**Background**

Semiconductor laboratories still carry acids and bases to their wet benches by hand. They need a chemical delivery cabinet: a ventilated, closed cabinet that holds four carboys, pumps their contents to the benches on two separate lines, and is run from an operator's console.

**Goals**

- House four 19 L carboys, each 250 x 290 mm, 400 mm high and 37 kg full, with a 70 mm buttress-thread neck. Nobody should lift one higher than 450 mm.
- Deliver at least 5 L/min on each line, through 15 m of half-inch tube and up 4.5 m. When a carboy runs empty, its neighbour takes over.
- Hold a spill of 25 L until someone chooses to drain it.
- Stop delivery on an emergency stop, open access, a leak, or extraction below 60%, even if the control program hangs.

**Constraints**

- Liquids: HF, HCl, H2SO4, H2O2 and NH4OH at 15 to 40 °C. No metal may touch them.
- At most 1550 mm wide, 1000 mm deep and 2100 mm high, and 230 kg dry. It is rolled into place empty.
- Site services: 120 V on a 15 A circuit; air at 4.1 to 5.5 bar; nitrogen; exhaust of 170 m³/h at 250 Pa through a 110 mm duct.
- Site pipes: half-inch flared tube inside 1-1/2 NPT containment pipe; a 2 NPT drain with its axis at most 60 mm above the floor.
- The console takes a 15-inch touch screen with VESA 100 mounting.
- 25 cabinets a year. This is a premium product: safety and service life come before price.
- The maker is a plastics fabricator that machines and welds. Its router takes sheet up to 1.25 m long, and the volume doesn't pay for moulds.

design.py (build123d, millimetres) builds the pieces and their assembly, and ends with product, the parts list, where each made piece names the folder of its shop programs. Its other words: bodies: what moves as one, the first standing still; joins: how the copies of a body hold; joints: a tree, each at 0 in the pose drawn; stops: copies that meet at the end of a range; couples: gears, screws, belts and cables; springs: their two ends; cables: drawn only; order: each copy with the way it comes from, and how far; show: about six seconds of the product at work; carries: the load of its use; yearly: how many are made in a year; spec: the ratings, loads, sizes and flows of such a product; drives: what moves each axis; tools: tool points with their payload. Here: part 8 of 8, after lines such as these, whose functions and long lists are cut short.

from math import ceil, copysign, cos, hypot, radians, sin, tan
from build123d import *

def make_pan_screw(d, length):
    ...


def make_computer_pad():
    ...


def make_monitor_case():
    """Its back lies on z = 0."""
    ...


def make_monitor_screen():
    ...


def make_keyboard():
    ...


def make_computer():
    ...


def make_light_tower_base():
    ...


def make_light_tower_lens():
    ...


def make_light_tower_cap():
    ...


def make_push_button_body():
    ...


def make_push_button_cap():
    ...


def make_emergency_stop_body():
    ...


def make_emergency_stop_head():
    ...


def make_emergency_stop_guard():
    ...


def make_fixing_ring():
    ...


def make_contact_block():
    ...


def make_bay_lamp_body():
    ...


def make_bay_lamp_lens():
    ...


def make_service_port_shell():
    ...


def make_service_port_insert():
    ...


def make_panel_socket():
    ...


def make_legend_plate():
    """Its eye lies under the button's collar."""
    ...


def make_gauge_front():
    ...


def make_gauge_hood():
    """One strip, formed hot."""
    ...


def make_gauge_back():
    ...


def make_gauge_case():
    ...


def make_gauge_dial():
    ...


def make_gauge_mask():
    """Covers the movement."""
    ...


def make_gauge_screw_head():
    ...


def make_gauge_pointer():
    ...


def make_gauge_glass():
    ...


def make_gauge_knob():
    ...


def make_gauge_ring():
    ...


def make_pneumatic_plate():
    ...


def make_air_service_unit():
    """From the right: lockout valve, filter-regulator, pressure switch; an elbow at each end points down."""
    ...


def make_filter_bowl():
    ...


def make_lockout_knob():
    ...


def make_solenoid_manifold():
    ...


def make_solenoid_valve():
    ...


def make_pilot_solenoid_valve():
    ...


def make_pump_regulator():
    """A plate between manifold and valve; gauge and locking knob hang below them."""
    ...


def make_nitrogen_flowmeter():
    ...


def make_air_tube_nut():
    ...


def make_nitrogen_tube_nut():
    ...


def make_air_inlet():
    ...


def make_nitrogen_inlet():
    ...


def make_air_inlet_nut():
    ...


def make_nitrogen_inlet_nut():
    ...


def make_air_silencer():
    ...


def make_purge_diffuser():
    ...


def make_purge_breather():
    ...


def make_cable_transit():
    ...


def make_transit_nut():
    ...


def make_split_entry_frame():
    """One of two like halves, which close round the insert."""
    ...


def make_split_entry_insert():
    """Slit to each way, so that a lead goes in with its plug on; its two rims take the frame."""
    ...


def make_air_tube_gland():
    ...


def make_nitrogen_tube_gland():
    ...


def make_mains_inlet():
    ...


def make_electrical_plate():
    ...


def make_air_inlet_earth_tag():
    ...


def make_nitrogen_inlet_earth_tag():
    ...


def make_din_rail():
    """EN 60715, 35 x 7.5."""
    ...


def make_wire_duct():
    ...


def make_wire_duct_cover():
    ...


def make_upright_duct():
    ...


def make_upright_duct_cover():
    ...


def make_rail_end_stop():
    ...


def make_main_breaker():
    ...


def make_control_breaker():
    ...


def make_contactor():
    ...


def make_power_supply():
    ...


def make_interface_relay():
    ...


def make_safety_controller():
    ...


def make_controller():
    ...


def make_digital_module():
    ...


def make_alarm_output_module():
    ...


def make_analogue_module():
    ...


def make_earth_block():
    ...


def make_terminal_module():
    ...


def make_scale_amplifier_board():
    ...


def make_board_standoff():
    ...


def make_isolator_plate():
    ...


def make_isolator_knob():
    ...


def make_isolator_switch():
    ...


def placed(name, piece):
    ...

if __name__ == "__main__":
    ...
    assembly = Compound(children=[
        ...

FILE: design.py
        *placed("Monitor case", make_monitor_case()),  # Monitor case
        *placed("Monitor screen", make_monitor_screen()),  # Monitor screen
        *placed("Monitor screw", make_pan_screw(4, 10)),  # Monitor screw
        *placed("Keyboard", make_keyboard()),  # Keyboard
        *placed("Computer pad", make_computer_pad()),  # Computer pad
        *placed("Computer", make_computer()),  # Computer
        *placed("Computer screw", make_pan_screw(4, 10)),  # Computer screw
        *placed("Light tower base", make_light_tower_base()),  # Light tower base
        *placed("Light tower blue lens", make_light_tower_lens()),  # Light tower blue lens
        *placed("Light tower green lens", make_light_tower_lens()),  # Light tower green lens
        *placed("Light tower amber lens", make_light_tower_lens()),  # Light tower amber lens
        *placed("Light tower red lens", make_light_tower_lens()),  # Light tower red lens
        *placed("Light tower cap", make_light_tower_cap()),  # Light tower cap
        *placed("Push button body", make_push_button_body()),  # Push button body
        *placed("Push button cap", make_push_button_cap()),  # Push button cap
        *placed("Push button lit cap", make_push_button_cap()),  # Push button lit cap
        *placed("Push button contacts", make_contact_block()),  # Push button contacts
        *placed("Legend plate", make_legend_plate()),  # Legend plate
        *placed("Emergency stop guard", make_emergency_stop_guard()),  # Emergency stop guard
        *placed("Emergency stop body", make_emergency_stop_body()),  # Emergency stop body
        *placed("Emergency stop head", make_emergency_stop_head()),  # Emergency stop head
        *placed("Emergency stop contacts", make_contact_block()),  # Emergency stop contacts
        *placed("Bay lamp body", make_bay_lamp_body()),  # Bay lamp body
        *placed("Bay lamp lens", make_bay_lamp_lens()),  # Bay lamp lens
        *placed("Service port shell", make_service_port_shell()),  # Service port shell
        *placed("Service port insert", make_service_port_insert()),  # Service port insert
        *placed("USB socket", make_panel_socket()),  # USB socket
        *placed("Signal socket", make_panel_socket()),  # Signal socket
        *placed("Isolator plate", make_isolator_plate()),  # Isolator plate
        *placed("Isolator knob", make_isolator_knob()),  # Isolator knob
        *placed("Isolator switch", make_isolator_switch()),  # Isolator switch
        *placed("Fixing ring", make_fixing_ring()),  # Fixing ring
        *placed("Gauge front", make_gauge_front()),  # Gauge front
        *placed("Gauge hood", make_gauge_hood()),  # Gauge hood
        *placed("Gauge back", make_gauge_back()),  # Gauge back
        *placed("Gauge back screw", make_pan_screw(3, 12)),  # Gauge back screw
        *placed("Gauge case", make_gauge_case()),  # Gauge case
        *placed("Gauge dial", make_gauge_dial()),  # Gauge dial
        *placed("Gauge mask", make_gauge_mask()),  # Gauge mask
        *placed("Gauge screw head", make_gauge_screw_head()),  # Gauge screw head
        *placed("Gauge pointer", make_gauge_pointer()),  # Gauge pointer
        *placed("Gauge glass", make_gauge_glass()),  # Gauge glass
        *placed("Gauge knob", make_gauge_knob()),  # Gauge knob
        *placed("Gauge ring", make_gauge_ring()),  # Gauge ring
        *placed("Pneumatic plate", make_pneumatic_plate()),  # Pneumatic plate
        *placed("Pneumatic plate screw", make_pan_screw(5, 20)),  # Pneumatic plate screw
        *placed("Air service unit", make_air_service_unit()),  # Air service unit
        *placed("Filter bowl", make_filter_bowl()),  # Filter bowl
        *placed("Lockout knob", make_lockout_knob()),  # Lockout knob
        *placed("Solenoid manifold", make_solenoid_manifold()),  # Solenoid manifold
        *placed("Pilot solenoid valve", make_pilot_solenoid_valve()),  # Pilot solenoid valve
        *placed("Pump regulator", make_pump_regulator()),  # Pump regulator
        *placed("Solenoid valve", make_solenoid_valve()),  # Solenoid valve
        *placed("Nitrogen flowmeter", make_nitrogen_flowmeter()),  # Nitrogen flowmeter
        *placed("Pneumatics screw", make_pan_screw(4, 12)),  # Pneumatics screw
        *placed("Air inlet", make_air_inlet()),  # Air inlet
        *placed("Nitrogen inlet", make_nitrogen_inlet()),  # Nitrogen inlet
        *placed("Air tube nut", make_air_tube_nut()),  # Air tube nut
        *placed("Nitrogen tube nut", make_nitrogen_tube_nut()),  # Nitrogen tube nut
        *placed("Air inlet earth tag", make_air_inlet_earth_tag()),  # Air inlet earth tag
        *placed("Nitrogen inlet earth tag", make_nitrogen_inlet_earth_tag()),  # Nitrogen inlet earth tag
        *placed("Air inlet nut", make_air_inlet_nut()),  # Air inlet nut
        *placed("Nitrogen inlet nut", make_nitrogen_inlet_nut()),  # Nitrogen inlet nut
        *placed("Air tube gland", make_air_tube_gland()),  # Air tube gland
        *placed("Nitrogen tube gland", make_nitrogen_tube_gland()),  # Nitrogen tube gland
        *placed("Air silencer", make_air_silencer()),  # Air silencer
        *placed("Purge diffuser", make_purge_diffuser()),  # Purge diffuser
        *placed("Purge breather", make_purge_breather()),  # Purge breather
        *placed("Cable transit", make_cable_transit()),  # Cable transit
        *placed("Transit nut", make_transit_nut()),  # Transit nut
        *placed("Split entry frame", make_split_entry_frame()),  # Split entry frame
        *placed("Split entry insert", make_split_entry_insert()),  # Split entry insert
        *placed("Split entry screw", make_pan_screw(4, 25)),  # Split entry screw
        *placed("Mains inlet", make_mains_inlet()),  # Mains inlet
        *placed("Mains inlet screw", make_pan_screw(3, 12)),  # Mains inlet screw
        *placed("Electrical plate", make_electrical_plate()),  # Electrical plate
        *placed("Electrical plate screw", make_pan_screw(5, 20)),  # Electrical plate screw
        *placed("DIN rail", make_din_rail()),  # DIN rail
        *placed("Wire duct", make_wire_duct()),  # Wire duct
        *placed("Wire duct cover", make_wire_duct_cover()),  # Wire duct cover
        *placed("Upright duct", make_upright_duct()),  # Upright duct
        *placed("Upright duct cover", make_upright_duct_cover()),  # Upright duct cover
        *placed("Rail screw", make_pan_screw(4, 6)),  # Rail screw
        *placed("Duct screw", make_pan_screw(4, 6)),  # Duct screw
        *placed("Rail end stop", make_rail_end_stop()),  # Rail end stop
        *placed("Main breaker", make_main_breaker()),  # Main breaker
        *placed("Control breaker", make_control_breaker()),  # Control breaker
        *placed("Contactor", make_contactor()),  # Contactor
        *placed("Power supply", make_power_supply()),  # Power supply
        *placed("Safety controller", make_safety_controller()),  # Safety controller
        *placed("Interface relay", make_interface_relay()),  # Interface relay
        *placed("Terminal module", make_terminal_module()),  # Terminal module
        *placed("Earth block", make_earth_block()),  # Earth block
        *placed("Controller", make_controller()),  # Controller
        *placed("Digital module", make_digital_module()),  # Digital module
        *placed("Alarm output module", make_alarm_output_module()),  # Alarm output module
        *placed("Analogue module", make_analogue_module()),  # Analogue module
        *placed("Scale amplifier board", make_scale_amplifier_board()),  # Scale amplifier board
        *placed("Board standoff", make_board_standoff()),  # Board standoff
        *placed("Board screw", make_pan_screw(3, 6)),  # Board screw
    ])
